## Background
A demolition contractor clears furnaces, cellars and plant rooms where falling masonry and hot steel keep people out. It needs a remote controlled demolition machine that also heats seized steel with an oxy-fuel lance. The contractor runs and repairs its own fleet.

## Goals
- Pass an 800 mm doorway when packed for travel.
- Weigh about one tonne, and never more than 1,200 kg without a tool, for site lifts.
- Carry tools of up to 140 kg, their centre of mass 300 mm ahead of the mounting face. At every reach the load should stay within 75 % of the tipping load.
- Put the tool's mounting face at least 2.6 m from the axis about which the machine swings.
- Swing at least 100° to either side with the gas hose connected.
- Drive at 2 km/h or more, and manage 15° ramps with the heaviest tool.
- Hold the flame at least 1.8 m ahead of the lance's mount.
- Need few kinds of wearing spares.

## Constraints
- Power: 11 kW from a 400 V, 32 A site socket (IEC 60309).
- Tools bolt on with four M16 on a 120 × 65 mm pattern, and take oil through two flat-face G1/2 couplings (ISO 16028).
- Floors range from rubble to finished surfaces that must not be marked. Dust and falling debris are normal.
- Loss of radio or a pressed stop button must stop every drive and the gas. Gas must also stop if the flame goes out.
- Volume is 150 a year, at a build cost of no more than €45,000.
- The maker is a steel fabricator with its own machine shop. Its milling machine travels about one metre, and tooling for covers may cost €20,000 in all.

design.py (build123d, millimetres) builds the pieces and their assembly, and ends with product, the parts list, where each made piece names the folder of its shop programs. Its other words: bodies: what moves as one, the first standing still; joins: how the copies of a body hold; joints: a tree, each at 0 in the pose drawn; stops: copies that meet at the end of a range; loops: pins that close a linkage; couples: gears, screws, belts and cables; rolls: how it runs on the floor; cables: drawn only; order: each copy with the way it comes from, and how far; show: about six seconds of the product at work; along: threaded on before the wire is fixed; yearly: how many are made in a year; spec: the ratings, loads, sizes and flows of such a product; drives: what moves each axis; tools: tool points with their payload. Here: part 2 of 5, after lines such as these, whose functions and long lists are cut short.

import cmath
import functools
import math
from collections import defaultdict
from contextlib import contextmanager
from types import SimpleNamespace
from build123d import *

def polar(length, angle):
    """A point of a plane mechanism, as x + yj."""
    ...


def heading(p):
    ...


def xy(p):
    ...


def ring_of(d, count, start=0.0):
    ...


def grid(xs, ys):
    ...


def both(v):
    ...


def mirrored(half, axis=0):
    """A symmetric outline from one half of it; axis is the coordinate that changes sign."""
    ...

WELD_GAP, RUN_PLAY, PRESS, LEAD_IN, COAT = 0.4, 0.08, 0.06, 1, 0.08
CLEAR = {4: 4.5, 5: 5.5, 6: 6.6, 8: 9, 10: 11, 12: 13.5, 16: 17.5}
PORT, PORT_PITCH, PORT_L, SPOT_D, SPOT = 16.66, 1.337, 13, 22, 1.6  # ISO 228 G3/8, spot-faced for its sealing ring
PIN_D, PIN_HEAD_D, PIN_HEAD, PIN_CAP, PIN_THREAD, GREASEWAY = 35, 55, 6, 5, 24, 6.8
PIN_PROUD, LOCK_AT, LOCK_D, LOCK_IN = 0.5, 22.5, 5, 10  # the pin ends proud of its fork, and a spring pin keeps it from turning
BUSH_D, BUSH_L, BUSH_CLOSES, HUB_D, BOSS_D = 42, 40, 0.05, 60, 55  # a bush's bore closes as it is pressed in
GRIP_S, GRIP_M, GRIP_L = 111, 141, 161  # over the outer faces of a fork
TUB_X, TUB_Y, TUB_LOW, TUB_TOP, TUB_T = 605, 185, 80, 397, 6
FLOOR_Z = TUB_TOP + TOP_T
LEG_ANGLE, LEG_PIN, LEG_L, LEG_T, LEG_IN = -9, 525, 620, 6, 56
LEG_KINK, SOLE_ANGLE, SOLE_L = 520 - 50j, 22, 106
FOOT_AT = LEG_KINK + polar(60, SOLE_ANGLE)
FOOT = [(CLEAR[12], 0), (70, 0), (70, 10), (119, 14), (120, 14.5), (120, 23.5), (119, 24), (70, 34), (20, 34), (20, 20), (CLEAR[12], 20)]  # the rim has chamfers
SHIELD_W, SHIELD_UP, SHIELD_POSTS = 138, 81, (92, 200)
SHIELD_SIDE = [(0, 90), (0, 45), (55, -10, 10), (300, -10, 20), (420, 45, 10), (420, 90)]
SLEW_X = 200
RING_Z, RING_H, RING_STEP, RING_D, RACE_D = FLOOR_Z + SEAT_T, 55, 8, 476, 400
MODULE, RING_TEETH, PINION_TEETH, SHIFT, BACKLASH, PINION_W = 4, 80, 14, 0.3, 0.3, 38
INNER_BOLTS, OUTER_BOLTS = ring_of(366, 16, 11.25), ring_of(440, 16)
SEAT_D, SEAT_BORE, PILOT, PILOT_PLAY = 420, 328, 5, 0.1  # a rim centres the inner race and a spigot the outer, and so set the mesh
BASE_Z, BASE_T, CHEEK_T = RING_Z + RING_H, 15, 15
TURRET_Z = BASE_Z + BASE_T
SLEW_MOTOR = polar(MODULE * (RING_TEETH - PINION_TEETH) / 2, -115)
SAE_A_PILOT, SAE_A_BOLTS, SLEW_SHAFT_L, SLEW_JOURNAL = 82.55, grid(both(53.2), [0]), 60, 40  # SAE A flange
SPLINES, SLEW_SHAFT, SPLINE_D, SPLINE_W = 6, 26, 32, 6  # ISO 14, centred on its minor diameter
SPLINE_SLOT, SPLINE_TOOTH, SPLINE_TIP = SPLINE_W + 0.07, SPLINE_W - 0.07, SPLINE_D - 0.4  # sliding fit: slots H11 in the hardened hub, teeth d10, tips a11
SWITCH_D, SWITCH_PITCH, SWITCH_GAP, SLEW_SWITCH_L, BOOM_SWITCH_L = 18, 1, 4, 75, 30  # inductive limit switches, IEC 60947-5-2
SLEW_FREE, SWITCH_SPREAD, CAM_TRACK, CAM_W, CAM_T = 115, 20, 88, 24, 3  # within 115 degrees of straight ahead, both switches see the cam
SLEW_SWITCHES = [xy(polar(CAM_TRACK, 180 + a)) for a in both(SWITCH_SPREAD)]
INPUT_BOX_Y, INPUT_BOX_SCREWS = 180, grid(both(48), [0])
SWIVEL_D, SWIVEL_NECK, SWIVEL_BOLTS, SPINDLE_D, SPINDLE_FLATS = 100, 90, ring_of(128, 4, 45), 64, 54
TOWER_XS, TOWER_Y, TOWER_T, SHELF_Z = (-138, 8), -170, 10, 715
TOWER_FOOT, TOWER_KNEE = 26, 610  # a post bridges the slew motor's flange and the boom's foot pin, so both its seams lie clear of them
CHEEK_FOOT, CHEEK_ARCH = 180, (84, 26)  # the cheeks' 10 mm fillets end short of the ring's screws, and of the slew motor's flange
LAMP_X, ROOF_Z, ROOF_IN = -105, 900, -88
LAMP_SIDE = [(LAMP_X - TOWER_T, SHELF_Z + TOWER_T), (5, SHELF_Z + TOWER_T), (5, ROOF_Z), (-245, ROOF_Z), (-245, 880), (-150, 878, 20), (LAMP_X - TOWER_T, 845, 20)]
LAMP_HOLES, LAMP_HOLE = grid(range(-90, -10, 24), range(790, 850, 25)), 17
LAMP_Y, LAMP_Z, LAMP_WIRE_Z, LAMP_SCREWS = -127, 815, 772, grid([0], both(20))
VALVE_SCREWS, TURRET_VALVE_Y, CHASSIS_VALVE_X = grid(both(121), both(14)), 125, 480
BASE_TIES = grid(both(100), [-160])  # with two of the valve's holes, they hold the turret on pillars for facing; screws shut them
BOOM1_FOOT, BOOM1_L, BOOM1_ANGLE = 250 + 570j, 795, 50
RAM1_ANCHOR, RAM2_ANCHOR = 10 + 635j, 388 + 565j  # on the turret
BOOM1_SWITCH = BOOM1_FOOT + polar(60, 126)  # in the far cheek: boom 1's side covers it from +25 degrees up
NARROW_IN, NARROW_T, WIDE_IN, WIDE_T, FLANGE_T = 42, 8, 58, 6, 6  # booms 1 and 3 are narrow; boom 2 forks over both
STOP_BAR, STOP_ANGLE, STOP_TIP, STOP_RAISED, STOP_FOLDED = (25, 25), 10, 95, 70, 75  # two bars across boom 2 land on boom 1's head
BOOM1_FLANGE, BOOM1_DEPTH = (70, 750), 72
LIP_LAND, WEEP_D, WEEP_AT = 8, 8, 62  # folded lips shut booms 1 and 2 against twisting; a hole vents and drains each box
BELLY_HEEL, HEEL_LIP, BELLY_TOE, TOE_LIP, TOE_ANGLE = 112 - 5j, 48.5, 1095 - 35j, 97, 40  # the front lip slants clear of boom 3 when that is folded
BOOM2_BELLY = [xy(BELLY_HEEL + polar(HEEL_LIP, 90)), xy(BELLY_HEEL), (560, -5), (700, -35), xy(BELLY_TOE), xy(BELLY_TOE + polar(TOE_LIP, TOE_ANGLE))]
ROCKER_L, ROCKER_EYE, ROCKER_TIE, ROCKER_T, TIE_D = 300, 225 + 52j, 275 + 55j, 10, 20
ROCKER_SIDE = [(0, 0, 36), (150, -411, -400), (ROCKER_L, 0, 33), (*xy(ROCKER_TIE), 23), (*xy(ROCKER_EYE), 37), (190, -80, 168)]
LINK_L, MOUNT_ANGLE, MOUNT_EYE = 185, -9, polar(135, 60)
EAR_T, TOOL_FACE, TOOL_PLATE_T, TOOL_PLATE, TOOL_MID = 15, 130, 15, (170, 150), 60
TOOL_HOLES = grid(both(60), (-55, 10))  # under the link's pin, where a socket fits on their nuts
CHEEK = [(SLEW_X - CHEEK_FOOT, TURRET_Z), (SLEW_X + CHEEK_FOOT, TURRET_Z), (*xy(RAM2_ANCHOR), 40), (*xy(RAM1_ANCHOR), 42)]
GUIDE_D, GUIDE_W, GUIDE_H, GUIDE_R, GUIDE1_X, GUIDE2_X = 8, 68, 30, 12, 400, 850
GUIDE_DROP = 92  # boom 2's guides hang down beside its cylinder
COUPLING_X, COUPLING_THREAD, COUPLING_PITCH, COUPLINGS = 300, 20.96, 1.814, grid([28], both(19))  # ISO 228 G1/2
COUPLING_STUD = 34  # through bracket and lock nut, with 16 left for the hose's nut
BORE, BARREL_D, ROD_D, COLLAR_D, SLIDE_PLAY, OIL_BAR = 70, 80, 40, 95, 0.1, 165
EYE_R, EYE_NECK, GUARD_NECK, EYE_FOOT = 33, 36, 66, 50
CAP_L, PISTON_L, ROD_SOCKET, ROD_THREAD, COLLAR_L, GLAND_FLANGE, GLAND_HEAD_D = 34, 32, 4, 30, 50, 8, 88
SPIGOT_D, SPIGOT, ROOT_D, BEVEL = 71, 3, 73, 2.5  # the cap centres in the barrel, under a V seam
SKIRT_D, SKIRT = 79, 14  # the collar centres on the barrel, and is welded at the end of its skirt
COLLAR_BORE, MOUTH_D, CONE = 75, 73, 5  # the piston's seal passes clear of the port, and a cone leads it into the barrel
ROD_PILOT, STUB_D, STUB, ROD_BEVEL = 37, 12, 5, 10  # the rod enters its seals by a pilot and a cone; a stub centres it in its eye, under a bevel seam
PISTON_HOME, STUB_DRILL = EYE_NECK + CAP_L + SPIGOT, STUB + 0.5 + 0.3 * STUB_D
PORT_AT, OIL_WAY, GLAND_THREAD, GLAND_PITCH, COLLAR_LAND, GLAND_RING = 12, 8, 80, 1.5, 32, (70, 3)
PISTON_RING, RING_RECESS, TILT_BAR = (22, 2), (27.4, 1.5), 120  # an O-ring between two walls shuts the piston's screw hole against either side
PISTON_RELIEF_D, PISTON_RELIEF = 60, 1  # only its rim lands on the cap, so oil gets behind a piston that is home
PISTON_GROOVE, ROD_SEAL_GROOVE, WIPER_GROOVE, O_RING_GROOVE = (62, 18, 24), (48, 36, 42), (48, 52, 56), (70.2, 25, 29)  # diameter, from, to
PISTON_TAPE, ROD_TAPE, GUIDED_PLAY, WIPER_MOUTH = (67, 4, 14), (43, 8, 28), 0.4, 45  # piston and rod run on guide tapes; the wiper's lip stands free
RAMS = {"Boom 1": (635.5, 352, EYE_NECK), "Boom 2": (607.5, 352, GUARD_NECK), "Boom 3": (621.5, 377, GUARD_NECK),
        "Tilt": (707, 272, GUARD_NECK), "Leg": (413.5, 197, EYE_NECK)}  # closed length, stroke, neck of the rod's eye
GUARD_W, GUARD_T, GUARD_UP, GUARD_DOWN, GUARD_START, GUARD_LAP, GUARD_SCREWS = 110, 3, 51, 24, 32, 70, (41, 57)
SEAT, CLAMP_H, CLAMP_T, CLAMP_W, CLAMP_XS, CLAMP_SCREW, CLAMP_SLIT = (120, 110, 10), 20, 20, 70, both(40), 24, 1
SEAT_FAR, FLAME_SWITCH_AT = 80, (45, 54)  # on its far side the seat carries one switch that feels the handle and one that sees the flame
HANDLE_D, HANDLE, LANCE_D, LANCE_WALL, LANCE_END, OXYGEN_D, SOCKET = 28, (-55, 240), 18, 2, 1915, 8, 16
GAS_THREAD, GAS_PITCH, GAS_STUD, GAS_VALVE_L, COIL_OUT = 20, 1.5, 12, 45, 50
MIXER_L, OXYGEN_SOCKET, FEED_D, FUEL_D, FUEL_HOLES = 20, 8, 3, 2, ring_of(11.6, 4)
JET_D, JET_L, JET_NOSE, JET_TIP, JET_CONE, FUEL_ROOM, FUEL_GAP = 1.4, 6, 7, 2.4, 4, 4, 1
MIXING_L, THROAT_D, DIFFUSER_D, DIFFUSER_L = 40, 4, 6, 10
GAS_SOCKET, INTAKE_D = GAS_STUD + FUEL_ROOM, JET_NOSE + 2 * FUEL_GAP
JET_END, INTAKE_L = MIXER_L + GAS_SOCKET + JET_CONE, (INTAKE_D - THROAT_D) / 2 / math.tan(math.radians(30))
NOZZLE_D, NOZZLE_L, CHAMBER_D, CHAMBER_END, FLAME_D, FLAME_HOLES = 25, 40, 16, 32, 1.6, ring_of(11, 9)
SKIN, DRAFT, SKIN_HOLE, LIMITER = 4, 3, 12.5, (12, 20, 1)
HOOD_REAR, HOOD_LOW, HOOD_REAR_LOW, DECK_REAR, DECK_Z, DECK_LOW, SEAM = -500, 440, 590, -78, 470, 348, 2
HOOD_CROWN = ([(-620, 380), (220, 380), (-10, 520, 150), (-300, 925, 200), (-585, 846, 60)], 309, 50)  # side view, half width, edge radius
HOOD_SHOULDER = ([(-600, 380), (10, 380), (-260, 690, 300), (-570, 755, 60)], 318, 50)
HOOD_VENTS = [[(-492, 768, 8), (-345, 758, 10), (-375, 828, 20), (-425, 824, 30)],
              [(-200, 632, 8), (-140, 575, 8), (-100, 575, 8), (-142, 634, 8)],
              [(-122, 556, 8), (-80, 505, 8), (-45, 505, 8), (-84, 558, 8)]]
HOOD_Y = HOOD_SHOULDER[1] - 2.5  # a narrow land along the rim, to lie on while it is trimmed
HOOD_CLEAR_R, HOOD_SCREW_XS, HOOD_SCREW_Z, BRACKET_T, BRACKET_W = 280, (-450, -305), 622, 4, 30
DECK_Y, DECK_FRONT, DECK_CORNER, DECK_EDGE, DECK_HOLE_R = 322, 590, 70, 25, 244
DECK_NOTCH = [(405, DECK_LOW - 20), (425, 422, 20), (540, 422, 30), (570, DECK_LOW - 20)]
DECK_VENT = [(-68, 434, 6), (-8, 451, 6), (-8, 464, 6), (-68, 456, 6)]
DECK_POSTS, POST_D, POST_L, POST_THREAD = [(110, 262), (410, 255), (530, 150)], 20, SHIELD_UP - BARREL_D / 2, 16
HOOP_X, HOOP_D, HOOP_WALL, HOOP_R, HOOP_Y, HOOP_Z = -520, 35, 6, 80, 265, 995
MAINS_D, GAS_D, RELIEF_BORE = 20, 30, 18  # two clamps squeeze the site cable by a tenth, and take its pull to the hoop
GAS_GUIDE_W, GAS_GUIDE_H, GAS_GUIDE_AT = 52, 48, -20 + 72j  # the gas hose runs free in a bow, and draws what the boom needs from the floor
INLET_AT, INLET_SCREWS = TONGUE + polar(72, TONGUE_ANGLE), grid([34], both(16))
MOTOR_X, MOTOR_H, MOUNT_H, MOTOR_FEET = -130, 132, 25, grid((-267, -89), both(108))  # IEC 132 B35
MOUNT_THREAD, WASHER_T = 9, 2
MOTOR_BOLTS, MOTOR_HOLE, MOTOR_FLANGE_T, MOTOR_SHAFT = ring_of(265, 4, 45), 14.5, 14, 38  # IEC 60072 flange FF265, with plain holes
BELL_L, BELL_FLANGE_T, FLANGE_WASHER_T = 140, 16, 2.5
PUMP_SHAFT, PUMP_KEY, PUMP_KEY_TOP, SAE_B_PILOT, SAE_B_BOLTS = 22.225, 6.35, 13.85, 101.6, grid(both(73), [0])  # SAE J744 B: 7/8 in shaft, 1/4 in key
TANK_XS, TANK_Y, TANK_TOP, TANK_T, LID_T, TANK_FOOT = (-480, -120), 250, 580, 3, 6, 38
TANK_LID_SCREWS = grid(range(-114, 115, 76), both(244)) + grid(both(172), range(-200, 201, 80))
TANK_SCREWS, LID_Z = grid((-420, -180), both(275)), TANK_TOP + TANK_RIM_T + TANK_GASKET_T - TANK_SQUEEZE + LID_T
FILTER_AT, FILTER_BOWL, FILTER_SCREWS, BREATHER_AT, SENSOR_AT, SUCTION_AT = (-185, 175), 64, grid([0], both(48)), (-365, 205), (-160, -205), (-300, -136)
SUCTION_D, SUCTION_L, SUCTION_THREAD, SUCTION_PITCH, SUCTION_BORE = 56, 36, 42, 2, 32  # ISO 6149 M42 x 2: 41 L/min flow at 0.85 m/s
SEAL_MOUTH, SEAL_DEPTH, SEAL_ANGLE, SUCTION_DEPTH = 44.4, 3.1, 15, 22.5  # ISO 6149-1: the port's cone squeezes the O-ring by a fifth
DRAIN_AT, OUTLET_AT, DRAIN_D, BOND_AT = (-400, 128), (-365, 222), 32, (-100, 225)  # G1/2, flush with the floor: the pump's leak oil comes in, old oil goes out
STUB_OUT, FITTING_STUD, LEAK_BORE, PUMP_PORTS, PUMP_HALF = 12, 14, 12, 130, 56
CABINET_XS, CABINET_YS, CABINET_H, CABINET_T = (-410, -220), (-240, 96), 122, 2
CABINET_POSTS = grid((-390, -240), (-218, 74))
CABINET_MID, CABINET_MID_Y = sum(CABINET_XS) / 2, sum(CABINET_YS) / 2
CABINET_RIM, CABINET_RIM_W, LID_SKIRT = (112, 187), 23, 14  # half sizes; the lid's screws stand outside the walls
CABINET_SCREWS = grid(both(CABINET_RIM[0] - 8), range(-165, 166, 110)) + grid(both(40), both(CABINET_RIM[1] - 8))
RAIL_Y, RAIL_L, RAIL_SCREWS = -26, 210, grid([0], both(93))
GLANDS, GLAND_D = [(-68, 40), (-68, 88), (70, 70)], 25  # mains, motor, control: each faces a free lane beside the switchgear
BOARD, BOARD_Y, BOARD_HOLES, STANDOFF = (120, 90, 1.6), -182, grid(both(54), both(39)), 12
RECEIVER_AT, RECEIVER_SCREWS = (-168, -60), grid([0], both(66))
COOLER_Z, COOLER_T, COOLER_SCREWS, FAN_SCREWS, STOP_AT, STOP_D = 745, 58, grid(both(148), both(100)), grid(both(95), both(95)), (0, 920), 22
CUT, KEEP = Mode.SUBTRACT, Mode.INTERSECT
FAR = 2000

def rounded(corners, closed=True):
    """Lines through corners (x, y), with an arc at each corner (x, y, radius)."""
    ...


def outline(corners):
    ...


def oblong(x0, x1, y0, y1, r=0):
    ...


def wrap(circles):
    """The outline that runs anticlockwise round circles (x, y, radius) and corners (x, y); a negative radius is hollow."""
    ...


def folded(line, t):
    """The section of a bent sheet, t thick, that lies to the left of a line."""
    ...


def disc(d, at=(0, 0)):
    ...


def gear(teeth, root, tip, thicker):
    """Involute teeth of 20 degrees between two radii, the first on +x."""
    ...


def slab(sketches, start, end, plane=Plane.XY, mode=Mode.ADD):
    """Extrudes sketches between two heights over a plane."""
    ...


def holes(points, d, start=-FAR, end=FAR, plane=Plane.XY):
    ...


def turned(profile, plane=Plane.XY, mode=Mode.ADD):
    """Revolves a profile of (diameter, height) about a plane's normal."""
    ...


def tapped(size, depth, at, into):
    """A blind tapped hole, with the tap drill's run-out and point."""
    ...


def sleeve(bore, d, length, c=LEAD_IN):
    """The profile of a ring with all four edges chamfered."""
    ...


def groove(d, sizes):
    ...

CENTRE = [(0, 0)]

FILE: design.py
def make_leg_belly():
    with BuildPart() as belly:
        slab(folded([(30, LEG_KINK.imag), xy(LEG_KINK), xy(LEG_KINK + polar(SOLE_L, SOLE_ANGLE))], LEG_T), *both(LEG_IN))
        holes(CENTRE, CLEAR[12], plane=Plane(xy(FOOT_AT), z_dir=xy(polar(1, SOLE_ANGLE + 90))))
    return belly.part


def make_foot():
    with BuildPart() as foot:
        turned(FOOT)
    return foot.part


def make_leg_shield():
    with BuildPart() as shield:
        slab(folded(mirrored([(SHIELD_W / 2, -20), (SHIELD_W / 2, SHIELD_UP + GUARD_T)]), GUARD_T), *both(FAR), Plane.ZY)
        slab(outline(SHIELD_SIDE), *both(FAR), mode=KEEP)
        holes(grid(SHIELD_POSTS, [0]), CLEAR[8], plane=Plane.XZ)
    return shield.part


# ======== Cylinders
def barrel_length(ram):
    return SPIGOT + RAMS[ram][1] + PISTON_L


def rod_length(ram):
    closed, _, neck = RAMS[ram]
    return closed - PISTON_HOME - PISTON_L + ROD_SOCKET - neck


def make_barrel(ram):
    end, seat = barrel_length(ram), SKIRT_D - SLIDE_PLAY
    with BuildPart() as barrel:
        turned([(SPIGOT_D, 0), (ROOT_D, 0), (BARREL_D, BEVEL), (BARREL_D, end - SKIRT - 2), (seat, end - SKIRT - 1), (seat, end - 0.5), (seat - 1, end),
                (MOUTH_D, end), (BORE, end - CONE), (BORE, SPIGOT + 1), (SPIGOT_D, SPIGOT + 0.5)])
    return barrel.part


def make_rod(ram):
    end = rod_length(ram)
    d, pilot, stub = (v - SLIDE_PLAY for v in (ROD_D, ROD_PILOT, STUB_D))
    with BuildPart() as rod:
        turned([(0, 0), (pilot - 1, 0), (pilot, 0.5), (pilot, ROD_SOCKET), (d, ROD_SOCKET + CONE), (d, end - ROD_BEVEL), (d - 2 * ROD_BEVEL, end),
                (stub, end), (stub, end + STUB - 1), (stub - 2, end + STUB), (0, end + STUB)])
        tapped(16, ROD_THREAD, (0, 0, 0), (0, 0, 1))
    return rod.part


def make_cylinder_cap():
    spigot, top = SPIGOT_D - SLIDE_PLAY, CAP_L + SPIGOT
    with BuildPart() as cap:
        turned([(0, 0), (BARREL_D - 4, 0), (BARREL_D, 2), (BARREL_D, CAP_L - BEVEL), (ROOT_D, CAP_L), (spigot, CAP_L), (spigot, top - 0.5), (spigot - 1, top), (0, top)])
        turned([(0, 0), (PORT, 0), (PORT, PORT_L), (15, PORT_L), (15, 2 * PORT_L), (0, 2 * PORT_L)], Plane((BARREL_D / 2, 0, PORT_AT), z_dir=(-1, 0, 0)), CUT)
        holes([(0, PORT_AT)], SPOT_D, BARREL_D / 2 - SPOT, BARREL_D, Plane.YZ)
        holes([(ROD_D / 2, 0)], OIL_WAY, PORT_AT, top)  # oil way to the piston's face
    return cap.part


def make_cylinder_collar():
    relief = GLAND_THREAD + 0.5
    with BuildPart() as collar:
        turned([(COLLAR_BORE, 0), (SKIRT_D, 0), (SKIRT_D, -SKIRT), (COLLAR_D - 1, -SKIRT), (COLLAR_D, 0.5 - SKIRT), (COLLAR_D, COLLAR_L - 1), (COLLAR_D - 2, COLLAR_L),
                (GLAND_THREAD, COLLAR_L), (GLAND_THREAD, COLLAR_LAND + 4), (relief, COLLAR_LAND + 4), (relief, COLLAR_LAND),
                (COLLAR_BORE + 1.5, COLLAR_LAND), (COLLAR_BORE, COLLAR_LAND - 2)])
        holes([(0, PORT_AT)], PORT, 0, COLLAR_D, Plane.YZ)
        holes([(0, PORT_AT)], SPOT_D, COLLAR_D / 2 - SPOT, COLLAR_D, Plane.YZ)
    return collar.part


GLAND_PIN_HOLES = ring_of(68, 2)


def make_gland():
    bore, land, top = ROD_D + GUIDED_PLAY - SLIDE_PLAY, COLLAR_BORE - SLIDE_PLAY, COLLAR_L + GLAND_FLANGE
    with BuildPart() as gland:
        turned([(bore, 1), (bore + 2, 0), (56, 0), (58, 1), (58, 22), (land, 22), *groove(land, O_RING_GROOVE), (land, COLLAR_LAND + 1),
                (GLAND_THREAD - 2, COLLAR_LAND + 1), (GLAND_THREAD, COLLAR_LAND + 2), *groove(GLAND_THREAD, (GLAND_THREAD - 2.5, COLLAR_L - 3, COLLAR_L))[:3],
                (GLAND_HEAD_D, COLLAR_L), (GLAND_HEAD_D, top - 1), (GLAND_HEAD_D - 2, top), (WIPER_MOUTH, top), (WIPER_MOUTH, WIPER_GROOVE[2]),
                *groove(bore, WIPER_GROOVE)[2::-1], *groove(bore, ROD_SEAL_GROOVE)[::-1], *groove(bore, ROD_TAPE)[::-1]])
        for x, y in GLAND_PIN_HOLES:
            turned([(0, 0), (6, 0), (6, -4), (0, -5.8)], Plane((x, y, top)), CUT)  # for a pin spanner
    return gland.part


PISTON_SEAT = 17


def make_piston():
    d, floor, (recess, deep) = BORE - GUIDED_PLAY, PISTON_L - ROD_SOCKET, RING_RECESS
    with BuildPart() as piston:
        turned([(26, 0), (d - 2, 0), (d, 1), *groove(d, PISTON_TAPE), *groove(d, PISTON_GROOVE), (d, PISTON_L - 1), (d - 2, PISTON_L),
                (ROD_PILOT, PISTON_L), (ROD_PILOT, floor), (CLEAR[16], floor), (CLEAR[16], PISTON_SEAT), (26, PISTON_SEAT)])
        turned([(PISTON_RING[0], floor), (PISTON_RING[0], floor - deep), (recess, floor - deep), (recess, floor)], mode=CUT)
        holes(CENTRE, PISTON_RELIEF_D, 0, PISTON_RELIEF)
    return piston.part


def make_guide_tape(sizes, runs_on):
    floor, start, end = sizes
    with BuildPart() as tape:
        turned(groove(runs_on, (floor, start + 0.1, end - 0.1)))
        slab(oblong(-BORE, 0, *both(1.5)), start, end, mode=CUT)  # the gap between its ends
    return tape.part


def make_wiper():
    """ISO 6195 A: its lip stands out of the gland along the rod."""
    floor, start, end = WIPER_GROOVE
    with BuildPart() as wiper:
        turned([(floor, start + 0.1), (floor, end - 0.1), (WIPER_MOUTH - 0.5, end - 0.1), (ROD_D + 1, end + 3), (ROD_D - 1.2, end + 3), (ROD_D + 1, end - 1), (ROD_D + 1, start + 0.1)])
    return wiper.part


def make_seal(sizes, runs_on):
    """A lip seal in its groove; the lip is drawn into the face that it presses on."""
    floor, start, end = sizes
    out = math.copysign(1, runs_on - floor)
    with BuildPart() as seal:
        turned([(floor, start + 0.2), (runs_on - 2 * out, start + 0.2), (runs_on + 1.8 * out, (start + end) / 2), (runs_on - 2 * out, end - 0.2), (floor, end - 0.2)])
    return seal.part


def bush_seat(x=0):
    half = BUSH_L / 2
    turned([(0, half), (BUSH_D + 2 * LEAD_IN, half), (BUSH_D, half - LEAD_IN), (BUSH_D, -half), (0, -half)], Plane((x, 0, 0)), CUT)


def stub_hole(neck):
    turned([(0, 0), (STUB_D, 0), (STUB_D, STUB + 0.5), (0, STUB_DRILL)], Plane((neck, 0, 0), z_dir=(-1, 0, 0)), CUT)


def make_eye():
    with BuildPart() as eye:
        slab(wrap([(0, 0, EYE_R), (EYE_NECK, -EYE_FOOT / 2), (EYE_NECK, EYE_FOOT / 2)]), *both(BUSH_L / 2))
        bush_seat()
        stub_hole(EYE_NECK)
    return eye.part


def make_guard_eye():
    """A rod eye with a lug that carries the rod guard."""
    with BuildPart() as eye:
        slab(wrap([(0, 0, EYE_R), (GUARD_NECK, -EYE_FOOT / 2), (GUARD_NECK, GUARD_UP), (GUARD_START, GUARD_UP)]), *both(BUSH_L / 2))
        bush_seat()
        stub_hole(GUARD_NECK)
        for x in GUARD_SCREWS:
            tapped(8, POST_THREAD, (x, GUARD_UP, 0), (0, -1, 0))
    return eye.part


def make_rod_guard(ram):
    with BuildPart() as guard:
        section = folded(mirrored([(GUARD_W / 2, -GUARD_DOWN), (GUARD_W / 2, GUARD_UP + GUARD_T)]), GUARD_T)
        slab(section, -(GUARD_START + RAMS[ram][1] + GUARD_LAP), -GUARD_START, Plane.ZY)
        holes(grid(GUARD_SCREWS, [0]), CLEAR[8], plane=Plane.XZ)
    return guard.part


def make_elbow():
    with BuildPart() as elbow:
        turned([(0, -8), (PORT, -8), (PORT, 0), (20, 0), (20, 15), (16, 17), (0, 17)])
        slab(disc(11, (0, 9)), 0, 18, Plane.YZ)
        holes(CENTRE, 8, -8, 13)
        holes([(0, 9)], 7, 0, 18, Plane.YZ)
    return elbow.part


# ======== Slew drive and turret
def make_inner_race():
    top = RING_H - RING_STEP
    with BuildPart() as race:
        turned([(0, 0), (RACE_D - 0.2, 0), (RACE_D - 0.2, 20), (RACE_D + 13.8, 27), (RACE_D - 0.2, 34), (RACE_D - 0.2, top), (0, top)])
        pitch = MODULE * (RING_TEETH / 2 + SHIFT)
        slab(Rot(0, 0, heading(SLEW_MOTOR)) * gear(RING_TEETH, pitch - 0.9 * MODULE, pitch + 1.25 * MODULE, BACKLASH), 0, top, mode=CUT)
        holes(INNER_BOLTS, CLEAR[12])
        holes(INNER_BOLTS, 20, top - 15, top)
    return race.part


def make_outer_race():
    with BuildPart() as race:
        turned([(RACE_D, RING_STEP), (RING_D, RING_STEP), (RING_D, RING_H), (RACE_D, RING_H), (RACE_D, 34), (RACE_D + 14, 27), (RACE_D, 20)])
        holes(OUTER_BOLTS, 12, RING_H - 26, RING_H)
    return race.part


def make_turret_base():
    """The welded turret stands upside down on four pillars while its underside is milled down to a spigot for the outer race."""
    with BuildPart() as base:
        slab(disc(RING_D), 0, BASE_T)
        slab(disc(RACE_D - PILOT_PLAY), -PILOT, 0)
        holes(OUTER_BOLTS, CLEAR[12])
        holes([xy(SLEW_MOTOR)], SAE_A_PILOT)
        holes([xy(SLEW_MOTOR + x) for x, _ in SAE_A_BOLTS], 12)
        holes([(x, TURRET_VALVE_Y + y) for x, y in VALVE_SCREWS] + BASE_TIES, 8)
        holes([(x, INPUT_BOX_Y + y) for x, y in INPUT_BOX_SCREWS], 6)
        holes(SLEW_SWITCHES, SWITCH_D)
        with BuildSketch():  # drives the swivel's spindle by its flats
            Circle(SPINDLE_D / 2 + 0.2)
            Rectangle(FAR, SPINDLE_FLATS + 0.4, mode=KEEP)
        extrude(amount=BASE_T, both=True, mode=CUT)
    return base.part


def make_slew_cam():
    """Its rim has a gap at the front, where the switches are while the boom is over the hood."""
    gap = 180 - SLEW_FREE - SWITCH_SPREAD
    with BuildPart() as cam:
        slab(disc(2 * CAM_TRACK + CAM_W), 0, CAM_T)
        slab(outline([(0, 0), *(xy(polar(RING_D, a)) for a in both(gap))]), 0, CAM_T, mode=CUT)
        slab(disc(2 * CAM_TRACK - CAM_W), 0, CAM_T)
        holes(CENTRE, SWIVEL_NECK + 1)
        holes(SWIVEL_BOLTS, CLEAR[8])
    return cam.part


def make_dowel(d, length):
    """Dowels, and the threaded barrels of the limit switches."""
    with BuildPart() as dowel:
        turned([(0, 0), (d - 1, 0), (d, 1), (d, length - 1), (d - 1, length), (0, length)])
    return dowel.part


def make_input_box():
    with BuildPart() as box:
        slab(oblong(-56, 56, -14, 14, 5), 0, 4)
        slab(oblong(-38, 38, -14, 14, 3), 4, 30)
        holes(INPUT_BOX_SCREWS, CLEAR[6])
    return box.part


CHEEK_WINDOW, CHEEK_TIES = (110, 555), [(30, 540), (320, 530)]


def make_cheek(arched):
    """The near cheek arches over the place where the slew motor's flange comes close."""
    with BuildPart() as cheek:
        slab(wrap(CHEEK), 0, CHEEK_T)
        holes(map(xy, (RAM1_ANCHOR, BOOM1_FOOT, RAM2_ANCHOR)), PIN_D)
        holes([xy(p + LOCK_AT) for p in (RAM1_ANCHOR, BOOM1_FOOT, RAM2_ANCHOR)], LOCK_D)
        if arched:
            slab(Pos(SLEW_X + SLEW_MOTOR.real, TURRET_Z) * oblong(*both(CHEEK_ARCH[0] / 2), *both(CHEEK_ARCH[1]), 20), 0, CHEEK_T, mode=CUT)
        else:
            holes([xy(BOOM1_SWITCH)], SWITCH_D)
            holes([CHEEK_WINDOW], 76)  # hose way
        holes(CHEEK_TIES, CLEAR[8])  # to screw it down for boring
    return cheek.part


def make_tower_post():
    toe, cheek = TOWER_Y + TOWER_FOOT, -GRIP_M / 2
    with BuildPart() as post:
        slab(outline([(TOWER_Y, TURRET_Z), (toe, TURRET_Z), (toe, TOWER_KNEE, 40), (cheek, TOWER_KNEE), (cheek, SHELF_Z), (TOWER_Y, SHELF_Z)]), 0, TOWER_T)
        slab(Pos(SLEW_MOTOR.imag, 680) * oblong(-28, 28, -14, 14, 12), 0, TOWER_T, mode=CUT)  # hose way
        for _, y in SHELF_SCREWS[:2]:
            tapped(5, 10, (y, SHELF_Z, TOWER_T / 2), (0, -1, 0))
    return post.part


SHELF_SCREWS = grid([x + TOWER_T / 2 for x in TOWER_XS], (TOWER_Y + 22, TOWER_Y + 78))


def make_lamp_shelf():
    with BuildPart() as shelf:
        slab(oblong(TOWER_XS[0] - 6, TOWER_XS[1] + TOWER_T + 6, TOWER_Y - 6, -GRIP_M / 2, 5), 0, TOWER_T)
        holes(SHELF_SCREWS, CLEAR[5])
    return shelf.part


def make_lamp_back():
    with BuildPart() as back:
        top, near = ROOF_Z - GUARD_T, TOWER_Y + GUARD_T
        slab(outline([(near, SHELF_Z + TOWER_T), (ROOF_IN, SHELF_Z + TOWER_T), (ROOF_IN, top), (near, top, 6)]), 0, TOWER_T)
        holes([(LAMP_Y + y, LAMP_Z + z) for y, z in LAMP_SCREWS], CLEAR[8])
        holes([(LAMP_Y, LAMP_WIRE_Z)], 12)
    return back.part


def make_lamp_guard():
    with BuildPart() as guard:
        slab(folded([(ROOF_IN, ROOF_Z), (TOWER_Y, ROOF_Z), (TOWER_Y, SHELF_Z)], GUARD_T), *both(FAR), Plane.YZ)
        slab(outline(LAMP_SIDE), *both(FAR), Plane.XZ, KEEP)
        slab([Pos(*p) * oblong(*both(LAMP_HOLE / 2), *both(LAMP_HOLE / 2), 2) for p in LAMP_HOLES], *both(FAR), Plane.XZ, CUT)
    return guard.part


def make_lamp():
    with BuildPart() as lamp:
        slab(oblong(-38, 38, -55, 55, 14), 0, 95)
        slab(oblong(-32, 32, -49, 49, 10), 92, 95, mode=CUT)
        holes(LAMP_SCREWS, 8, 0, 15)
    return lamp.part


def make_slew_motor():
    with BuildPart() as motor:
        slab(wrap([(*SAE_A_BOLTS[0], 13), (0, 0, 46), (*SAE_A_BOLTS[1], 13), (0, 0, 46)]), 0, 16)
        turned([(0, -6), (SAE_A_PILOT - 0.05, -6), (SAE_A_PILOT - 0.05, 0), (80, 0), (80, 60), (92, 70), (92, 195), (80, 205), (0, 205)])
        slab(oblong(-57, 57, -46, 46, 30), 75, 165)  # brake and valve housing
        holes(CENTRE, SLEW_JOURNAL + 0.1, -6, 80)
        holes(SAE_A_BOLTS, CLEAR[12], 0, 16)
    return motor.part


def splines(d, width):
    return [Rot(0, 0, 360 * k / SPLINES) * oblong(0, d / 2, *both(width / 2)) for k in range(SPLINES)]


def make_slew_shaft():
    play, shoulder = 0.04, PINION_W - SLEW_SHAFT_L
    with BuildPart() as shaft:
        slab(disc(SLEW_JOURNAL), shoulder, 79.5)
        slab([disc(SLEW_SHAFT - play), *splines(SPLINE_TIP, SPLINE_TOOTH)], -SLEW_SHAFT_L, shoulder)
        holes(CENTRE, 8, -SLEW_SHAFT_L, 18 - SLEW_SHAFT_L)
    return shaft.part


PINION_TIP = MODULE * (PINION_TEETH / 2 + SHIFT + 1)


def make_pinion():
    with BuildPart() as pinion:
        slab(gear(PINION_TEETH, PINION_TIP - 2.25 * MODULE, PINION_TIP, -BACKLASH), 0, PINION_W)
        holes(CENTRE, SLEW_SHAFT)
        slab(splines(SPLINE_D, SPLINE_SLOT), 0, PINION_W, mode=CUT)
    return pinion.part


def make_swivel_housing():
    with BuildPart() as housing:
        turned([(0, -80), (SWIVEL_D, -80), (SWIVEL_D, 0), (150, 0), (150, 12), (SWIVEL_NECK, 12), (SWIVEL_NECK, 58), (SPINDLE_D + 0.1, 58),
                (SPINDLE_D + 0.1, -50), (76, -50), (76, -60), (0, -60)])
        holes(SWIVEL_BOLTS, CLEAR[8])
    return housing.part


def make_swivel_spindle():
    with BuildPart() as spindle:
        turned([(0, -59.8), (75, -59.8), (75, -50.2), (SPINDLE_D, -50.2), (SPINDLE_D, 110), (0, 110)])
        slab([Rot(0, 0, a) * oblong(*both(SPINDLE_D), SPINDLE_FLATS / 2, SPINDLE_D) for a in (0, 180)], 62, 110, mode=CUT)
    return spindle.part


def make_valve_block():
    with BuildPart() as block:
        slab(oblong(-131, 131, -25, 25, 5), 0, 10)
        slab(oblong(-108, 108, -32, 32, 4), 0, 120)
        slab([Pos(x, 0) * oblong(-13, 13, -26, 26, 4) for x in range(-75, 76, 30)], 120, 200)  # one actuator for each of six spools
        holes(VALVE_SCREWS, CLEAR[8])
    return block.part


# ======== Boom
def make_boom_1_flange():
    """Top and belly are alike, end for end: the lip of each is welded to the other."""
    start, end, floor = *BOOM1_FLANGE, -BOOM1_DEPTH / 2 - FLANGE_T
    with BuildPart() as flange:
        slab(folded([(start - LIP_LAND, floor), (end, floor), (end, BOOM1_DEPTH / 2)], FLANGE_T), *both(NARROW_IN))
        holes([(floor + WEEP_AT, 0)], WEEP_D, plane=Plane.YZ)
    return flange.part


def make_boom_2_belly():
    with BuildPart() as belly:
        slab(folded(BOOM2_BELLY, FLANGE_T), *both(WIDE_IN))
        holes(CENTRE, WEEP_D, plane=Plane(xy(BELLY_TOE + polar(WEEP_AT, TOE_ANGLE)), z_dir=xy(polar(1, TOE_ANGLE + 90))))
    return belly.part


def make_stop_bar():
    with BuildPart() as bar:
        slab(oblong(*both(STOP_BAR[0] / 2), *both(STOP_BAR[1] / 2)), 0, 2 * WIDE_IN)
    return bar.part


def make_switch_tab():
    with BuildPart() as tab:
        slab(wrap([(0, 0, 16), (-35, 16), (-35, -16)]), 0, WIDE_T)
        holes(CENTRE, SWITCH_D)
    return tab.part


GUIDE, GAS_GUIDE = (mirrored([(w / 2, 0), (w / 2, h, GUIDE_R)]) for w, h in ((GUIDE_W, GUIDE_H), (GAS_GUIDE_W, GAS_GUIDE_H)))
LONG_GUIDE = [*GUIDE[:2], (-GUIDE_DROP, GUIDE_H, GUIDE_R), (-GUIDE_DROP, GUIDE_D / 2, GUIDE_R), (-GUIDE_H, GUIDE_D / 2)]


def make_hose_guide(bow):
    with BuildPart() as guide:
        sweep(disc(GUIDE_D, (0, bow[0][0])), path=Plane.YZ * rounded(bow, closed=False))
    return guide.part

def make_coupling_bracket():
    with BuildPart() as bracket:
        slab(outline([(0, -38), (50, -38, 12), (50, 38, 12), (0, 38)]), 0, ROCKER_T)
        holes(COUPLINGS, 21.5)
    return bracket.part


def make_tool_coupling():
    with BuildPart() as coupling:
        turned([(10, -COUPLING_STUD), (COUPLING_THREAD, -COUPLING_STUD), (COUPLING_THREAD, 0), (30, 0), (30, 14), (26, 14), (26, 22), (32, 22), (32, 55), (10, 55)])
    return coupling.part


ROCKER_CLAMPS = [(60, 12), (165, 25)]


def make_rocker_plate():
    with BuildPart() as plate:
        slab(wrap(ROCKER_SIDE), 0, ROCKER_T)
        holes(map(xy, (0, ROCKER_EYE, ROCKER_L)), PIN_D)
        holes([xy(p + LOCK_AT) for p in (0, ROCKER_EYE, ROCKER_L)], LOCK_D)
        holes(ROCKER_CLAMPS, CLEAR[6])  # to screw it down for boring
    return plate.part


def make_rocker_tie():
    with BuildPart() as tie:
        slab(disc(TIE_D), 0, GRIP_M)
    return tie.part


def make_tilt_link():
    waist = 200
    with BuildPart() as link:
        slab(wrap([(0, 0, EYE_R), (LINK_L / 2, -waist - 20, -waist), (LINK_L, 0, EYE_R), (LINK_L / 2, waist + 20, -waist)]), *both(BUSH_L / 2))
        bush_seat()
        bush_seat(LINK_L)
    return link.part


def make_tool_plate():
    with BuildPart() as plate:
        slab(oblong(*both(TOOL_PLATE[0] / 2), *both(TOOL_PLATE[1] / 2), 12), 0, TOOL_PLATE_T)
        holes(TOOL_HOLES, CLEAR[16])
    return plate.part


# ======== Lance
def make_lance_seat():
    with BuildPart() as seat:
        slab(oblong(*both(SEAT[0] / 2), -SEAT[1] / 2, SEAT_FAR, 8), 0, SEAT[2])
    return seat.part


def make_lance_clamp(hole):
    with BuildPart() as clamp:
        slab(oblong(*both(CLAMP_W / 2), CLAMP_SLIT / 2, CLAMP_H), *both(CLAMP_T / 2))
        holes(CENTRE, HANDLE_D)
        holes(grid(both(CLAMP_SCREW), [0]), hole, plane=Plane.XZ)
    return clamp.part


def make_torch_handle():
    rear, front = HANDLE
    with BuildPart() as handle:
        turned([(0, rear), (HANDLE_D, rear), (HANDLE_D, front - 40), (24, front - 30), (24, front + 190), (0, front + 190)])
        turned([(0, 0), (12, 0), (12, 30), (44, 32), (44, 44), (0, 46)], Plane((0, 0, front + 150), z_dir=(0, 1, 0)))  # oxygen valve
        holes(CENTRE, LANCE_D + 0.1, LANCE_START, FAR)
        holes(CENTRE, OXYGEN_D + 0.1, LANCE_START - SOCKET, FAR)
        holes(CENTRE, OXYGEN_D - 2)
        holes([(5.5, 0)], FUEL_D)
        holes(CENTRE, GAS_THREAD, rear, rear + GAS_STUD)
    return handle.part


def make_gas_valve():
    """Only its knob opens it; the coil holds it open, and drops it on oxygen and fuel when it is dead."""
    with BuildPart() as valve:
        turned([(0, -GAS_STUD), (GAS_THREAD, -GAS_STUD), (GAS_THREAD, 0), (GAS_D + 2, 0), (GAS_D + 2, GAS_VALVE_L), (0, GAS_VALVE_L)])
        slab(Pos(0, GAS_VALVE_L / 2) * oblong(-13, 13, -15, 15, 4), 0, COIL_OUT, Plane.YZ)  # coil
        turned([(0, 0), (8, 0), (8, 24), (18, 24), (18, 29), (16, 30), (0, 30)], Plane((0, 0, GAS_VALVE_L / 2), z_dir=(-1, 0, 0)))  # knob
        holes(CENTRE, OXYGEN_D - 2)
        holes([(5.5, 0)], FUEL_D)
    return valve.part


LANCE_START = HANDLE[1] + 190 - SOCKET


def make_tube(d, wall, length):
    with BuildPart() as tube:
        slab(disc(d), 0, length)
        holes(CENTRE, d - 2 * wall)
    return tube.part


def gas_stud(shoulder):
    """The outside of mixer and mixing tube: a body, and a threaded stud behind a relief."""
    end, relief = shoulder + GAS_STUD, (GAS_THREAD - 2.5, shoulder, shoulder + 3)
    return [(NOZZLE_D - 1, 0), (NOZZLE_D, 0.5), (NOZZLE_D, shoulder), *groove(GAS_THREAD, relief)[1:], (GAS_THREAD, end - 1), (GAS_THREAD - 2, end)]


def gas_socket():
    """The thread that takes such a stud, from its relief to its mouth."""
    return [*groove(GAS_THREAD, (GAS_THREAD + 0.5, GAS_STUD, GAS_SOCKET))[2::-1], (GAS_THREAD, 0)]


def make_mixer():
    """Both tubes end in it, on the cool side. Its nose carries the oxygen jet, and the fuel gas comes out round the nose's foot."""
    floor, jet = SOCKET + OXYGEN_SOCKET, JET_END - JET_L
    with BuildPart() as mixer:
        turned([(LANCE_D + 0.1, 0), *gas_stud(MIXER_L), (JET_NOSE, MIXER_L + GAS_STUD), (JET_NOSE, JET_END - JET_CONE), (JET_TIP, JET_END), (JET_D, JET_END),
                (JET_D, jet), (FEED_D, jet - 0.3 * (FEED_D - JET_D)), (FEED_D, floor), (OXYGEN_D + 0.1, floor), (OXYGEN_D + 0.1, SOCKET), (LANCE_D + 0.1, SOCKET)])
        holes(FUEL_HOLES, FUEL_D)
    return mixer.part


def make_mixing_tube():
    """Its intake cone lies round the jet's nose. The jet draws the fuel through that gap into the throat, and the diffuser slows the mixture."""
    end = MIXING_L + GAS_STUD
    with BuildPart() as tube:
        turned([*gas_stud(MIXING_L), (DIFFUSER_D, end), (THROAT_D, end - DIFFUSER_L), (THROAT_D, GAS_SOCKET + INTAKE_L), (INTAKE_D, GAS_SOCKET), *gas_socket()])
    return tube.part


def make_nozzle():
    """A heating nozzle that screws on the mixing tube. Its chamber shares the mixture out to a ring of flames."""
    with BuildPart() as nozzle:
        turned([(NOZZLE_D - 1, 0), (NOZZLE_D, 0.5), (NOZZLE_D, NOZZLE_L / 2), (NOZZLE_D - 5, NOZZLE_L), (0, NOZZLE_L), (0, CHAMBER_END),
                (CHAMBER_D, CHAMBER_END), (CHAMBER_D, GAS_SOCKET), *gas_socket()])
        holes(FLAME_HOLES, FLAME_D)
    return nozzle.part


# ======== Hood and deck
def hood_side(half, z, wall=0):
    """Where a leaning side of the hood is at a height."""
    return half - wall / math.cos(math.radians(DRAFT)) - (z - HOOD_LOW) * math.tan(math.radians(DRAFT))


@functools.cache
def hood_form(wall):
    """The hood as it leaves the forming tool, solid, less a wall: a crown and a wider shoulder."""
    swells = []
    for side_view, half, edge in (HOOD_CROWN, HOOD_SHOULDER):
        with BuildPart() as swell:
            slab(Face(rounded(side_view).offset_2d(-wall)) if wall else outline(side_view), *both(FAR), Plane.XZ)
            slab(outline(mirrored([(hood_side(half, z, wall), z) for z in (0, HOOP_Z)])), *both(FAR), Plane.YZ, KEEP)
            sides = swell.faces().sort_by(Axis.Y)
            fillet([e for f in (sides[0], sides[-1]) for e in f.edges() if e.bounding_box().max.Z > HOOD_LOW], edge - wall)
        swells.append(swell.part)
    return swells[0] + swells[1]


HOOD_SCRAP = [(HOOD_REAR - 40, HOOD_REAR_LOW + 15), (DECK_REAR - 16, HOOD_LOW - 1), (DECK_REAR - 3 * SEAM, HOOD_LOW - 1), (DECK_REAR - 3 * SEAM, DECK_Z + SEAM, 11),
              (SLEW_X, DECK_Z + SEAM), (SLEW_X, HOOD_LOW - 60), (HOOD_REAR - 40, HOOD_LOW - 60)]
HOOD_SCREWS = [Pos(x, side * hood_side(HOOD_SHOULDER[1], HOOD_SCREW_Z), HOOD_SCREW_Z) * Rot(-side * (90 - DRAFT), 0, 0) for x in HOOD_SCREW_XS for side in both(1)]


def make_hood():
    with BuildPart() as hood:
        add(hood_form(0))
        add(hood_form(SKIN), mode=CUT)
        slab(oblong(HOOD_REAR, SLEW_X, *both(HOOD_Y)), HOOD_LOW, FAR, mode=KEEP)
        holes([(SLEW_X, 0)], 2 * HOOD_CLEAR_R)
        slab([outline(cut) for cut in (HOOD_SCRAP, *HOOD_VENTS)], *both(FAR), Plane.XZ, CUT)
        for place in HOOD_SCREWS:
            holes(CENTRE, SKIN_HOLE, -2 * SKIN, SKIN, Plane(place))
    return hood.part


def make_limiter():
    """A flanged sleeve that takes a screw's preload past the plastic."""
    d, flange, t = LIMITER
    with BuildPart() as sleeve:
        turned([(8.4, -SKIN), (d, -SKIN), (d, COAT), (flange, COAT), (flange, t), (8.4, t)])
    return sleeve.part


def make_hood_bracket():
    wall = [(hood_side(HOOD_SHOULDER[1], z, SKIN), z) for z in (LID_Z, HOOD_SCREW_Z + 14)]
    with BuildPart() as bracket:
        slab(folded([(TANK_Y - 25, LID_Z), *wall], BRACKET_T), *both(BRACKET_W / 2), Plane.YZ)
        holes(CENTRE, CLEAR[8], -3 * SKIN, 0, Plane(Pos(-HOOD_SCREW_XS[0], 0, 0) * HOOD_SCREWS[1]))
    return bracket.part


@functools.cache
def deck_form(wall):
    """Both deck covers as they leave the forming tool, solid, less a wall."""
    with BuildPart() as deck:
        slab(oblong(DECK_REAR - 100 + wall, DECK_FRONT - wall, *both(DECK_Y - wall)), DECK_LOW - 40, DECK_Z - wall)
        draft(deck.faces().filter_by(Axis.Z, reverse=True), Plane.XY.offset(DECK_Z), 3)
        fillet([e for e in deck.edges() if e.bounding_box().size.Z > DECK_EDGE], DECK_CORNER - wall)
        fillet(deck.faces().sort_by(Axis.Z)[-1].edges(), DECK_EDGE - wall)
    return deck.part


DECK_GATE = (TUB_Y + 14, FLOOR_Z + 6)  # the chassis passes through the front skirt


def make_deck_cover(side):
    with BuildPart() as cover:
        add(deck_form(0))
        add(deck_form(SKIN), mode=CUT)
        slab(oblong(DECK_REAR, FAR, side * SEAM / 2, side * FAR), DECK_LOW, FAR, mode=KEEP)
        holes([(SLEW_X, 0)], 2 * DECK_HOLE_R)
        slab([outline(DECK_NOTCH), outline(DECK_VENT)], *both(FAR), Plane.XZ, CUT)
        slab(oblong(*both(DECK_GATE[0]), 0, DECK_GATE[1], 8), SLEW_X, FAR, Plane.YZ, CUT)
        holes([(x, side * y) for x, y in DECK_POSTS], SKIN_HOLE)
    return cover.part


# ======== Power unit and tank
def make_motor_stator():
    with BuildPart() as motor:
        turned([(0, -420), (220, -420), (250, -400), (250, -335), (220, -335), (220, -MOTOR_FLANGE_T), (300, -MOTOR_FLANGE_T), (300, 0), (230, 0), (230, 4),
                (40.1, 4), (40.1, -70), (136, -70), (136, -290), (40.1, -290), (40.1, -340), (0, -340)])
        slab([Rot(0, 0, a) * oblong(105, 125, -2, 2) for a in range(-30, 211, 15)], -330, -40)  # cooling ribs
        slab(Rot(0, 0, 45) * oblong(100, 160, -45, 45, 6), -170, -60)  # terminal box
        slab([outline([(s * x, y) for x, y in ((55, -MOTOR_H), (128, -MOTOR_H), (128, 12 - MOTOR_H), (80, 12 - MOTOR_H), (80, -70), (55, -70))]) for s in both(1)], -290, -66)
        holes([(y, x) for x, y in MOTOR_FEET], 12, MOTOR_H - 13, MOTOR_H, Plane.XZ)
        holes(MOTOR_BOLTS, MOTOR_HOLE, -MOTOR_FLANGE_T, 0)
    return motor.part


def make_motor_rotor():
    with BuildPart() as rotor:
        turned([(0, -339.5), (40, -339.5), (40, -289.5), (135, -289.5), (135, -70.5), (40, -70.5), (40, 5), (MOTOR_SHAFT, 5), (MOTOR_SHAFT, 80), (0, 80)])
        slab(oblong(0, 22, -5, 5), 30, 80)  # key
    return rotor.part


def make_shaft_coupling():
    with BuildPart() as coupling:
        turned([(MOTOR_SHAFT, 30), (70, 30), (70, 70), (80, 70), (80, 105), (60, 105), (60, 128), (PUMP_SHAFT, 128), (PUMP_SHAFT, 99), (0, 99), (0, 80), (MOTOR_SHAFT, 80)])
        slab(oblong(0, 22.3, -5, 5), 30, 80, mode=CUT)
        slab(oblong(0, PUMP_KEY_TOP + 0.25, *both(PUMP_KEY / 2)), 99, 128, mode=CUT)
    return coupling.part


def make_bell_housing():
    with BuildPart() as bell:
        turned([(230.1, 0), (300, 0), (300, BELL_FLANGE_T), (232, BELL_FLANGE_T), (180, BELL_L), (SAE_B_PILOT, BELL_L), (SAE_B_PILOT, BELL_L - 22),
                (172, BELL_L - 22), (218, 6), (230.1, 6)])
        holes(MOTOR_BOLTS, CLEAR[12])
        holes(SAE_B_BOLTS, 12, BELL_L - 22, BELL_L)
    return bell.part


def suction_port(face):
    """ISO 6149-1: a cone for the O-ring, which runs into the thread at 45 degrees."""
    small = SEAL_MOUTH - 2 * SEAL_DEPTH * math.tan(math.radians(SEAL_ANGLE))
    turned([(0, 0), (SEAL_MOUTH, 0), (small, SEAL_DEPTH), (SUCTION_THREAD, SEAL_DEPTH + (small - SUCTION_THREAD) / 2),
            (SUCTION_THREAD, SUCTION_DEPTH), (0, SUCTION_DEPTH)], face, CUT)


def make_pump():
    with BuildPart() as pump:
        slab(wrap([(*SAE_B_BOLTS[0], 15), (0, 0, 60), (*SAE_B_BOLTS[1], 15), (0, 0, 60)]), 0, 14)
        slab(disc(SAE_B_PILOT - 0.05), -9, 0)
        slab(oblong(*both(PUMP_HALF), -62, 62, 25), 14, 185)
        slab(oblong(-40, 40, 60, 90, 5), 70, 130)  # load-sensing regulator
        holes(SAE_B_BOLTS, CLEAR[12])
        holes(CENTRE, PUMP_SHAFT + 0.1, -9, 120)
        suction_port(Plane((-PUMP_HALF, 0, PUMP_PORTS), z_dir=(1, 0, 0)))
    return pump.part


def make_pump_shaft():
    with BuildPart() as shaft:
        slab(disc(PUMP_SHAFT), -41, 119.5)
        slab(oblong(0, PUMP_KEY_TOP, *both(PUMP_KEY / 2)), -41, -14)  # key
    return shaft.part


def make_rubber_mount():
    with BuildPart() as mount:
        turned([(0, 0), (40, 0), (40, 3), (36, MOUNT_H / 2), (40, MOUNT_H - 3), (40, MOUNT_H), (0, MOUNT_H)])
        holes(CENTRE, 10, 0, MOUNT_THREAD)
        holes(CENTRE, 10, MOUNT_H - MOUNT_THREAD, MOUNT_H)
    return mount.part


TANK_SECTION = [(TANK_XS[0], TANK_TOP), (TANK_XS[0], FLOOR_Z), (TANK_XS[1], FLOOR_Z), (TANK_XS[1], TANK_TOP)]
TANK_MID, TANK_HALF = sum(TANK_XS) / 2, (TANK_XS[1] - TANK_XS[0]) / 2 + 4
TANK_LID = (TANK_HALF + 2, TANK_Y + 8)


def make_tank_shell():
    with BuildPart() as shell:
        slab(folded(TANK_SECTION, TANK_T), *both(TANK_Y), Plane.XZ)
        holes([SUCTION_AT], SUCTION_D + WELD_GAP)
        holes([DRAIN_AT, OUTLET_AT], DRAIN_D + WELD_GAP)
    return shell.part


def make_tank_end():
    with BuildPart() as end:
        slab(folded([(TANK_Y, TANK_TOP), (TANK_Y, FLOOR_Z), (TANK_Y + TANK_FOOT, FLOOR_Z)], TANK_T), *both(TANK_HALF), Plane.YZ)
        holes([(x - TANK_MID, y) for x, y in TANK_SCREWS], CLEAR[8])
    return end.part


def make_frame(half, width, t, points, hole):
    """The rim of tank or cabinet, and the gasket that lies on it."""
    with BuildPart() as frame:
        slab(oblong(*both(half[0]), *both(half[1]), 5), 0, t)
        slab(oblong(*both(half[0] - width), *both(half[1] - width), 5), 0, t, mode=CUT)
        holes(points, hole)
    return frame.part


def make_suction_stub():
    with BuildPart() as stub:
        turned(sleeve(SUCTION_THREAD, SUCTION_D, SUCTION_L))
        suction_port(Plane.XY)
    return stub.part


def make_hose_elbow(d, bore, length, neck=None):
    """An adjustable stud elbow with a hose barb; its spout lies one bore over its seat. The neck takes an O-ring."""
    root = groove(d, neck)[:3] if neck else [(d, 0)]
    with BuildPart() as elbow:
        turned([(0, -length), (d, -length), *root, (d + 8, 0), (d + 8, 1.5 * bore + 4), (d, 1.5 * bore + 8), (0, 1.5 * bore + 8)])
        slab(disc(bore + 6, (0, bore)), 0, 2 * bore, Plane.YZ)
        holes(CENTRE, bore + 1, -length, 1.5 * bore + 1)
        holes([(0, bore)], bore, 0, FAR, Plane.YZ)
    return elbow.part


def make_strainer():
    with BuildPart() as strainer:
        turned([(SUCTION_BORE, -FITTING_STUD), (SUCTION_THREAD, -FITTING_STUD), (SUCTION_THREAD, 0), (86, 0), (86, 70), (0, 70), (0, 66), (SUCTION_BORE, 66)])
        holes(grid([0], (20, 48)), 24, plane=Plane.XZ)
    return strainer.part


def make_tank_lid():
    with BuildPart() as lid:
        slab(Pos(TANK_MID, 0) * oblong(*both(TANK_LID[0]), *both(TANK_LID[1]), 5), 0, LID_T)
        holes([(TANK_MID + x, y) for x, y in TANK_LID_SCREWS], CLEAR[6])
        holes([FILTER_AT], FILTER_BOWL + 1)
        holes([(FILTER_AT[0] + x, FILTER_AT[1] + y) for x, y in FILTER_SCREWS] + [(RECEIVER_AT[0] + x, RECEIVER_AT[1] + y) for x, y in RECEIVER_SCREWS], 6)
        holes([BREATHER_AT, SENSOR_AT], COUPLING_THREAD)
    return lid.part


def make_return_filter():
    with BuildPart() as housing:
        turned([(0, -150), (FILTER_BOWL, -150), (FILTER_BOWL, 0), (76, 0), (76, 44), (60, 54), (0, 54)])
        slab(wrap([(*FILTER_SCREWS[0], 10), (0, 0, 40), (*FILTER_SCREWS[1], 10), (0, 0, 40)]), 0, 6)
        holes(FILTER_SCREWS, CLEAR[6])
    return housing.part


def make_tank_fitting(head, height, probe):
    """The filler cap, the level switch and the drain valve."""
    with BuildPart() as fitting:
        turned([(0, -probe), (14, -probe), (14, -12), (COUPLING_THREAD, -12), (COUPLING_THREAD, 0), (head, 0), (head, height - 4), (head - 8, height), (0, height)])
    return fitting.part


def make_cooler():
    with BuildPart() as cooler:
        slab(oblong(-165, 165, -122, 122, 6), 0, COOLER_T)
        slab([oblong(-125, 125, y - 3, y + 3) for y in range(-80, 81, 16)], 0, COOLER_T, mode=CUT)  # air ways
        holes(COOLER_SCREWS, 6, 0, 14)
        holes(FAN_SCREWS, 6, COOLER_T - 14, COOLER_T)
    return cooler.part


def make_fan():
    with BuildPart() as fan:
        slab(oblong(-108, 108, -108, 108, 10), 0, 4)
        slab(disc(212), 0, 50)
        holes(CENTRE, 202)
        slab([Rot(0, 0, a) * oblong(0, 103, -9, 9) for a in range(0, 360, 45)], 44, 50)
        slab(disc(90), 8, 70)
        holes(FAN_SCREWS, CLEAR[6])
    return fan.part


# ======== Electrics
def make_cabinet():
    x0, x1 = CABINET_XS
    with BuildPart() as cabinet:
        slab(folded([(x0, CABINET_H), (x0, 0), (x1, 0), (x1, CABINET_H)], CABINET_T), -CABINET_YS[1], -CABINET_YS[0], Plane.XZ)
        holes(CABINET_POSTS, CLEAR[8])
        holes(RAIL_NUTS, CLINCH_D)
        holes([EARTH_AT], CLEAR[6])
        holes([(CABINET_MID + x, BOARD_Y + y) for x, y in BOARD_HOLES], STANDOFF_D)
    return cabinet.part


STANDOFF_D, CLINCH_D, EARTH_AT, LID_EARTH_AT = 7.1, 5.4, (-388, 20), (-77, 52)
RAIL_NUTS = [(CABINET_MID + x, RAIL_Y + y) for x, y in RAIL_SCREWS]


def make_cabinet_end(glands):
    with BuildPart() as end:
        slab(oblong(*both(CABINET_XS[1] - CABINET_MID + 2), -2, CABINET_H), 0, CABINET_T)
        if glands:
            holes(GLANDS, GLAND_D + 0.5)
    return end.part


def make_cabinet_lid():
    """All four edges are turned down over the gasket."""
    x, y = (half + 1.5 + CABINET_T for half in CABINET_RIM)
    relief = 3 * CABINET_T
    with BuildPart() as lid:
        for half, length, plane in ((x, y, Plane.XZ), (y, x, Plane.YZ)):
            slab(folded(mirrored([(half, -LID_SKIRT), (half, CABINET_T)]), CABINET_T), *both(length - relief), plane)
        holes(CABINET_SCREWS, CLEAR[4])
        holes([LID_EARTH_AT], CLEAR[6])
    return lid.part


def make_rail():
    with BuildPart() as rail:  # EN 60715 top hat, 35 x 7.5
        slab(outline(mirrored([(13.5, 0), (13.5, 6.5), (17.5, 6.5), (17.5, 7.5), (12.5, 7.5), (12.5, 1)])), *both(RAIL_L / 2), Plane.XZ)
        holes(RAIL_SCREWS, CLEAR[4])
    return rail.part


def make_rail_unit(width, length, height):
    """Switchgear that clips on the rail."""
    with BuildPart() as unit:
        slab(outline(mirrored([(17.5, 7.5), (17.5, 6.5), (17, 6.5), (17.5, 3), (length / 2, 3), (length / 2, height - 20), (23, height - 20), (23, height)])), *both(width / 2), Plane.XZ)
    return unit.part


def make_control_board():
    with BuildPart() as board:
        slab(oblong(*both(BOARD[0] / 2), *both(BOARD[1] / 2)), 0, BOARD[2])
        holes(BOARD_HOLES, 4.3)
    return board.part


def make_receiver():
    with BuildPart() as receiver:
        slab(oblong(-15, 15, -76, 76, 5), 0, 6)
        slab(oblong(-28, 28, -55, 55, 8), 0, 42)
        holes(RECEIVER_SCREWS, CLEAR[6])
    return receiver.part


def make_cable_gland():
    with BuildPart() as gland:
        turned([(18, -10), (GLAND_D, -10), (GLAND_D, 0), (33, 0), (33, 20), (26, 28), (18, 28)])
    return gland.part


def make_stop_button():
    with BuildPart() as button:
        turned([(0, -40), (20, -40), (20, -14), (STOP_D, -14), (STOP_D, 0), (30, 0), (30, 8), (20, 8), (20, 16), (40, 16), (40, 23), (28, 28), (0, 28)])
    return button.part


INLET_AXIS = Plane((0, 0, 34), x_dir=(0, 1, 0), z_dir=(1, 0, 0))


def make_mains_inlet():
    with BuildPart() as inlet:  # IEC 60309, 32 A
        slab(oblong(-35, 45, -26, 26, 6), 0, 20)
        turned([(0, -48), (46, -48), (58, -35), (58, 5), (66, 5), (66, 50), (0, 50)], INLET_AXIS)
        holes(INLET_SCREWS, 6, 0, 10)
    return inlet.part


def make_mains_connector():
    with BuildPart() as connector:
        turned([(0, 50), (62, 50), (58, 100), (40, 135), (26, 165), (0, 165)], INLET_AXIS)
    return connector.part


# ======== Standard parts
HEX_HEAD = {8: (13, 5.3), 10: (16, 6.4), 12: (18, 7.5)}  # across flats, height
CAP_HEAD = {4: (7, 3), 5: (8.5, 4), 8: (13, 6), 10: (16, 8), 12: (18, 10), 16: (24, 14)}  # diameter, key
BUTTON_HEAD = {6: (10.5, 3.3, 4), 8: (14, 4.4, 5), 10: (17.5, 5.5, 6)}  # diameter, height, key


def hexagon(flats):
    return outline(ring_of(flats / math.cos(math.pi / 6), 6))


def make_screw(name):
    kind, size = name.rsplit(" M", 1)
    d, length = map(int, size.split("x"))
    with BuildPart() as screw:
        turned([(0, -length), (d - 1.2, -length), (d, 0.6 - length), (d, 0), (0, 0)])
        if kind == "Bolt":
            slab(hexagon(HEX_HEAD[d][0]), 0, HEX_HEAD[d][1])
        elif kind == "Cap screw":
            slab(disc(CAP_HEAD[d][0]), 0, d)
            slab(hexagon(CAP_HEAD[d][1]), 0.45 * d, d, mode=CUT)
        else:
            head, high, key = BUTTON_HEAD[d]
            turned([(0, 0), (head, 0), (head, 0.15 * high), (0.8 * head, 0.65 * high), (0.5 * head, high), (0, high)])
            slab(hexagon(key), 0.4 * high, high, mode=CUT)
    return screw.part


def make_nut(d, flats, height):
    with BuildPart() as nut:
        slab(hexagon(flats), 0, height)
        holes(CENTRE, d)
    return nut.part


def make_grease_nipple():
    with BuildPart() as nipple:
        turned([(0, -5), (8, -5), (8, 0), (4.5, 3), (4.5, 4.5), (6.5, 6), (4.5, 8), (0, 8)])
        slab(hexagon(9), 0, 3)
    return nipple.part


def make_lock_nut():
    with BuildPart() as nut:
        slab(hexagon(HEX_HEAD[12][0]), 0, 10.8)
        turned([(0, 10.8), (16.9, 10.8), (14.4, 14.4), (0, 14.4)])
        holes(CENTRE, 12)
    return nut.part


def make_clinch_nut():
    with BuildPart() as nut:
        turned([(4, -0.9), (CLINCH_D, -0.9), (CLINCH_D, 0), (7.9, 0), (7.9, 2), (4, 2)])
    return nut.part


LUG_T = 1


def make_earth_lug():
    with BuildPart() as lug:  # DIN 46234
        slab(wrap([(0, 0, 5.5), (3, 16), (-3, 16)]), 0, LUG_T)
        slab(oblong(-2.8, 2.8, 10, 16), LUG_T, 5)
        holes(CENTRE, 6.5)
    return lug.part
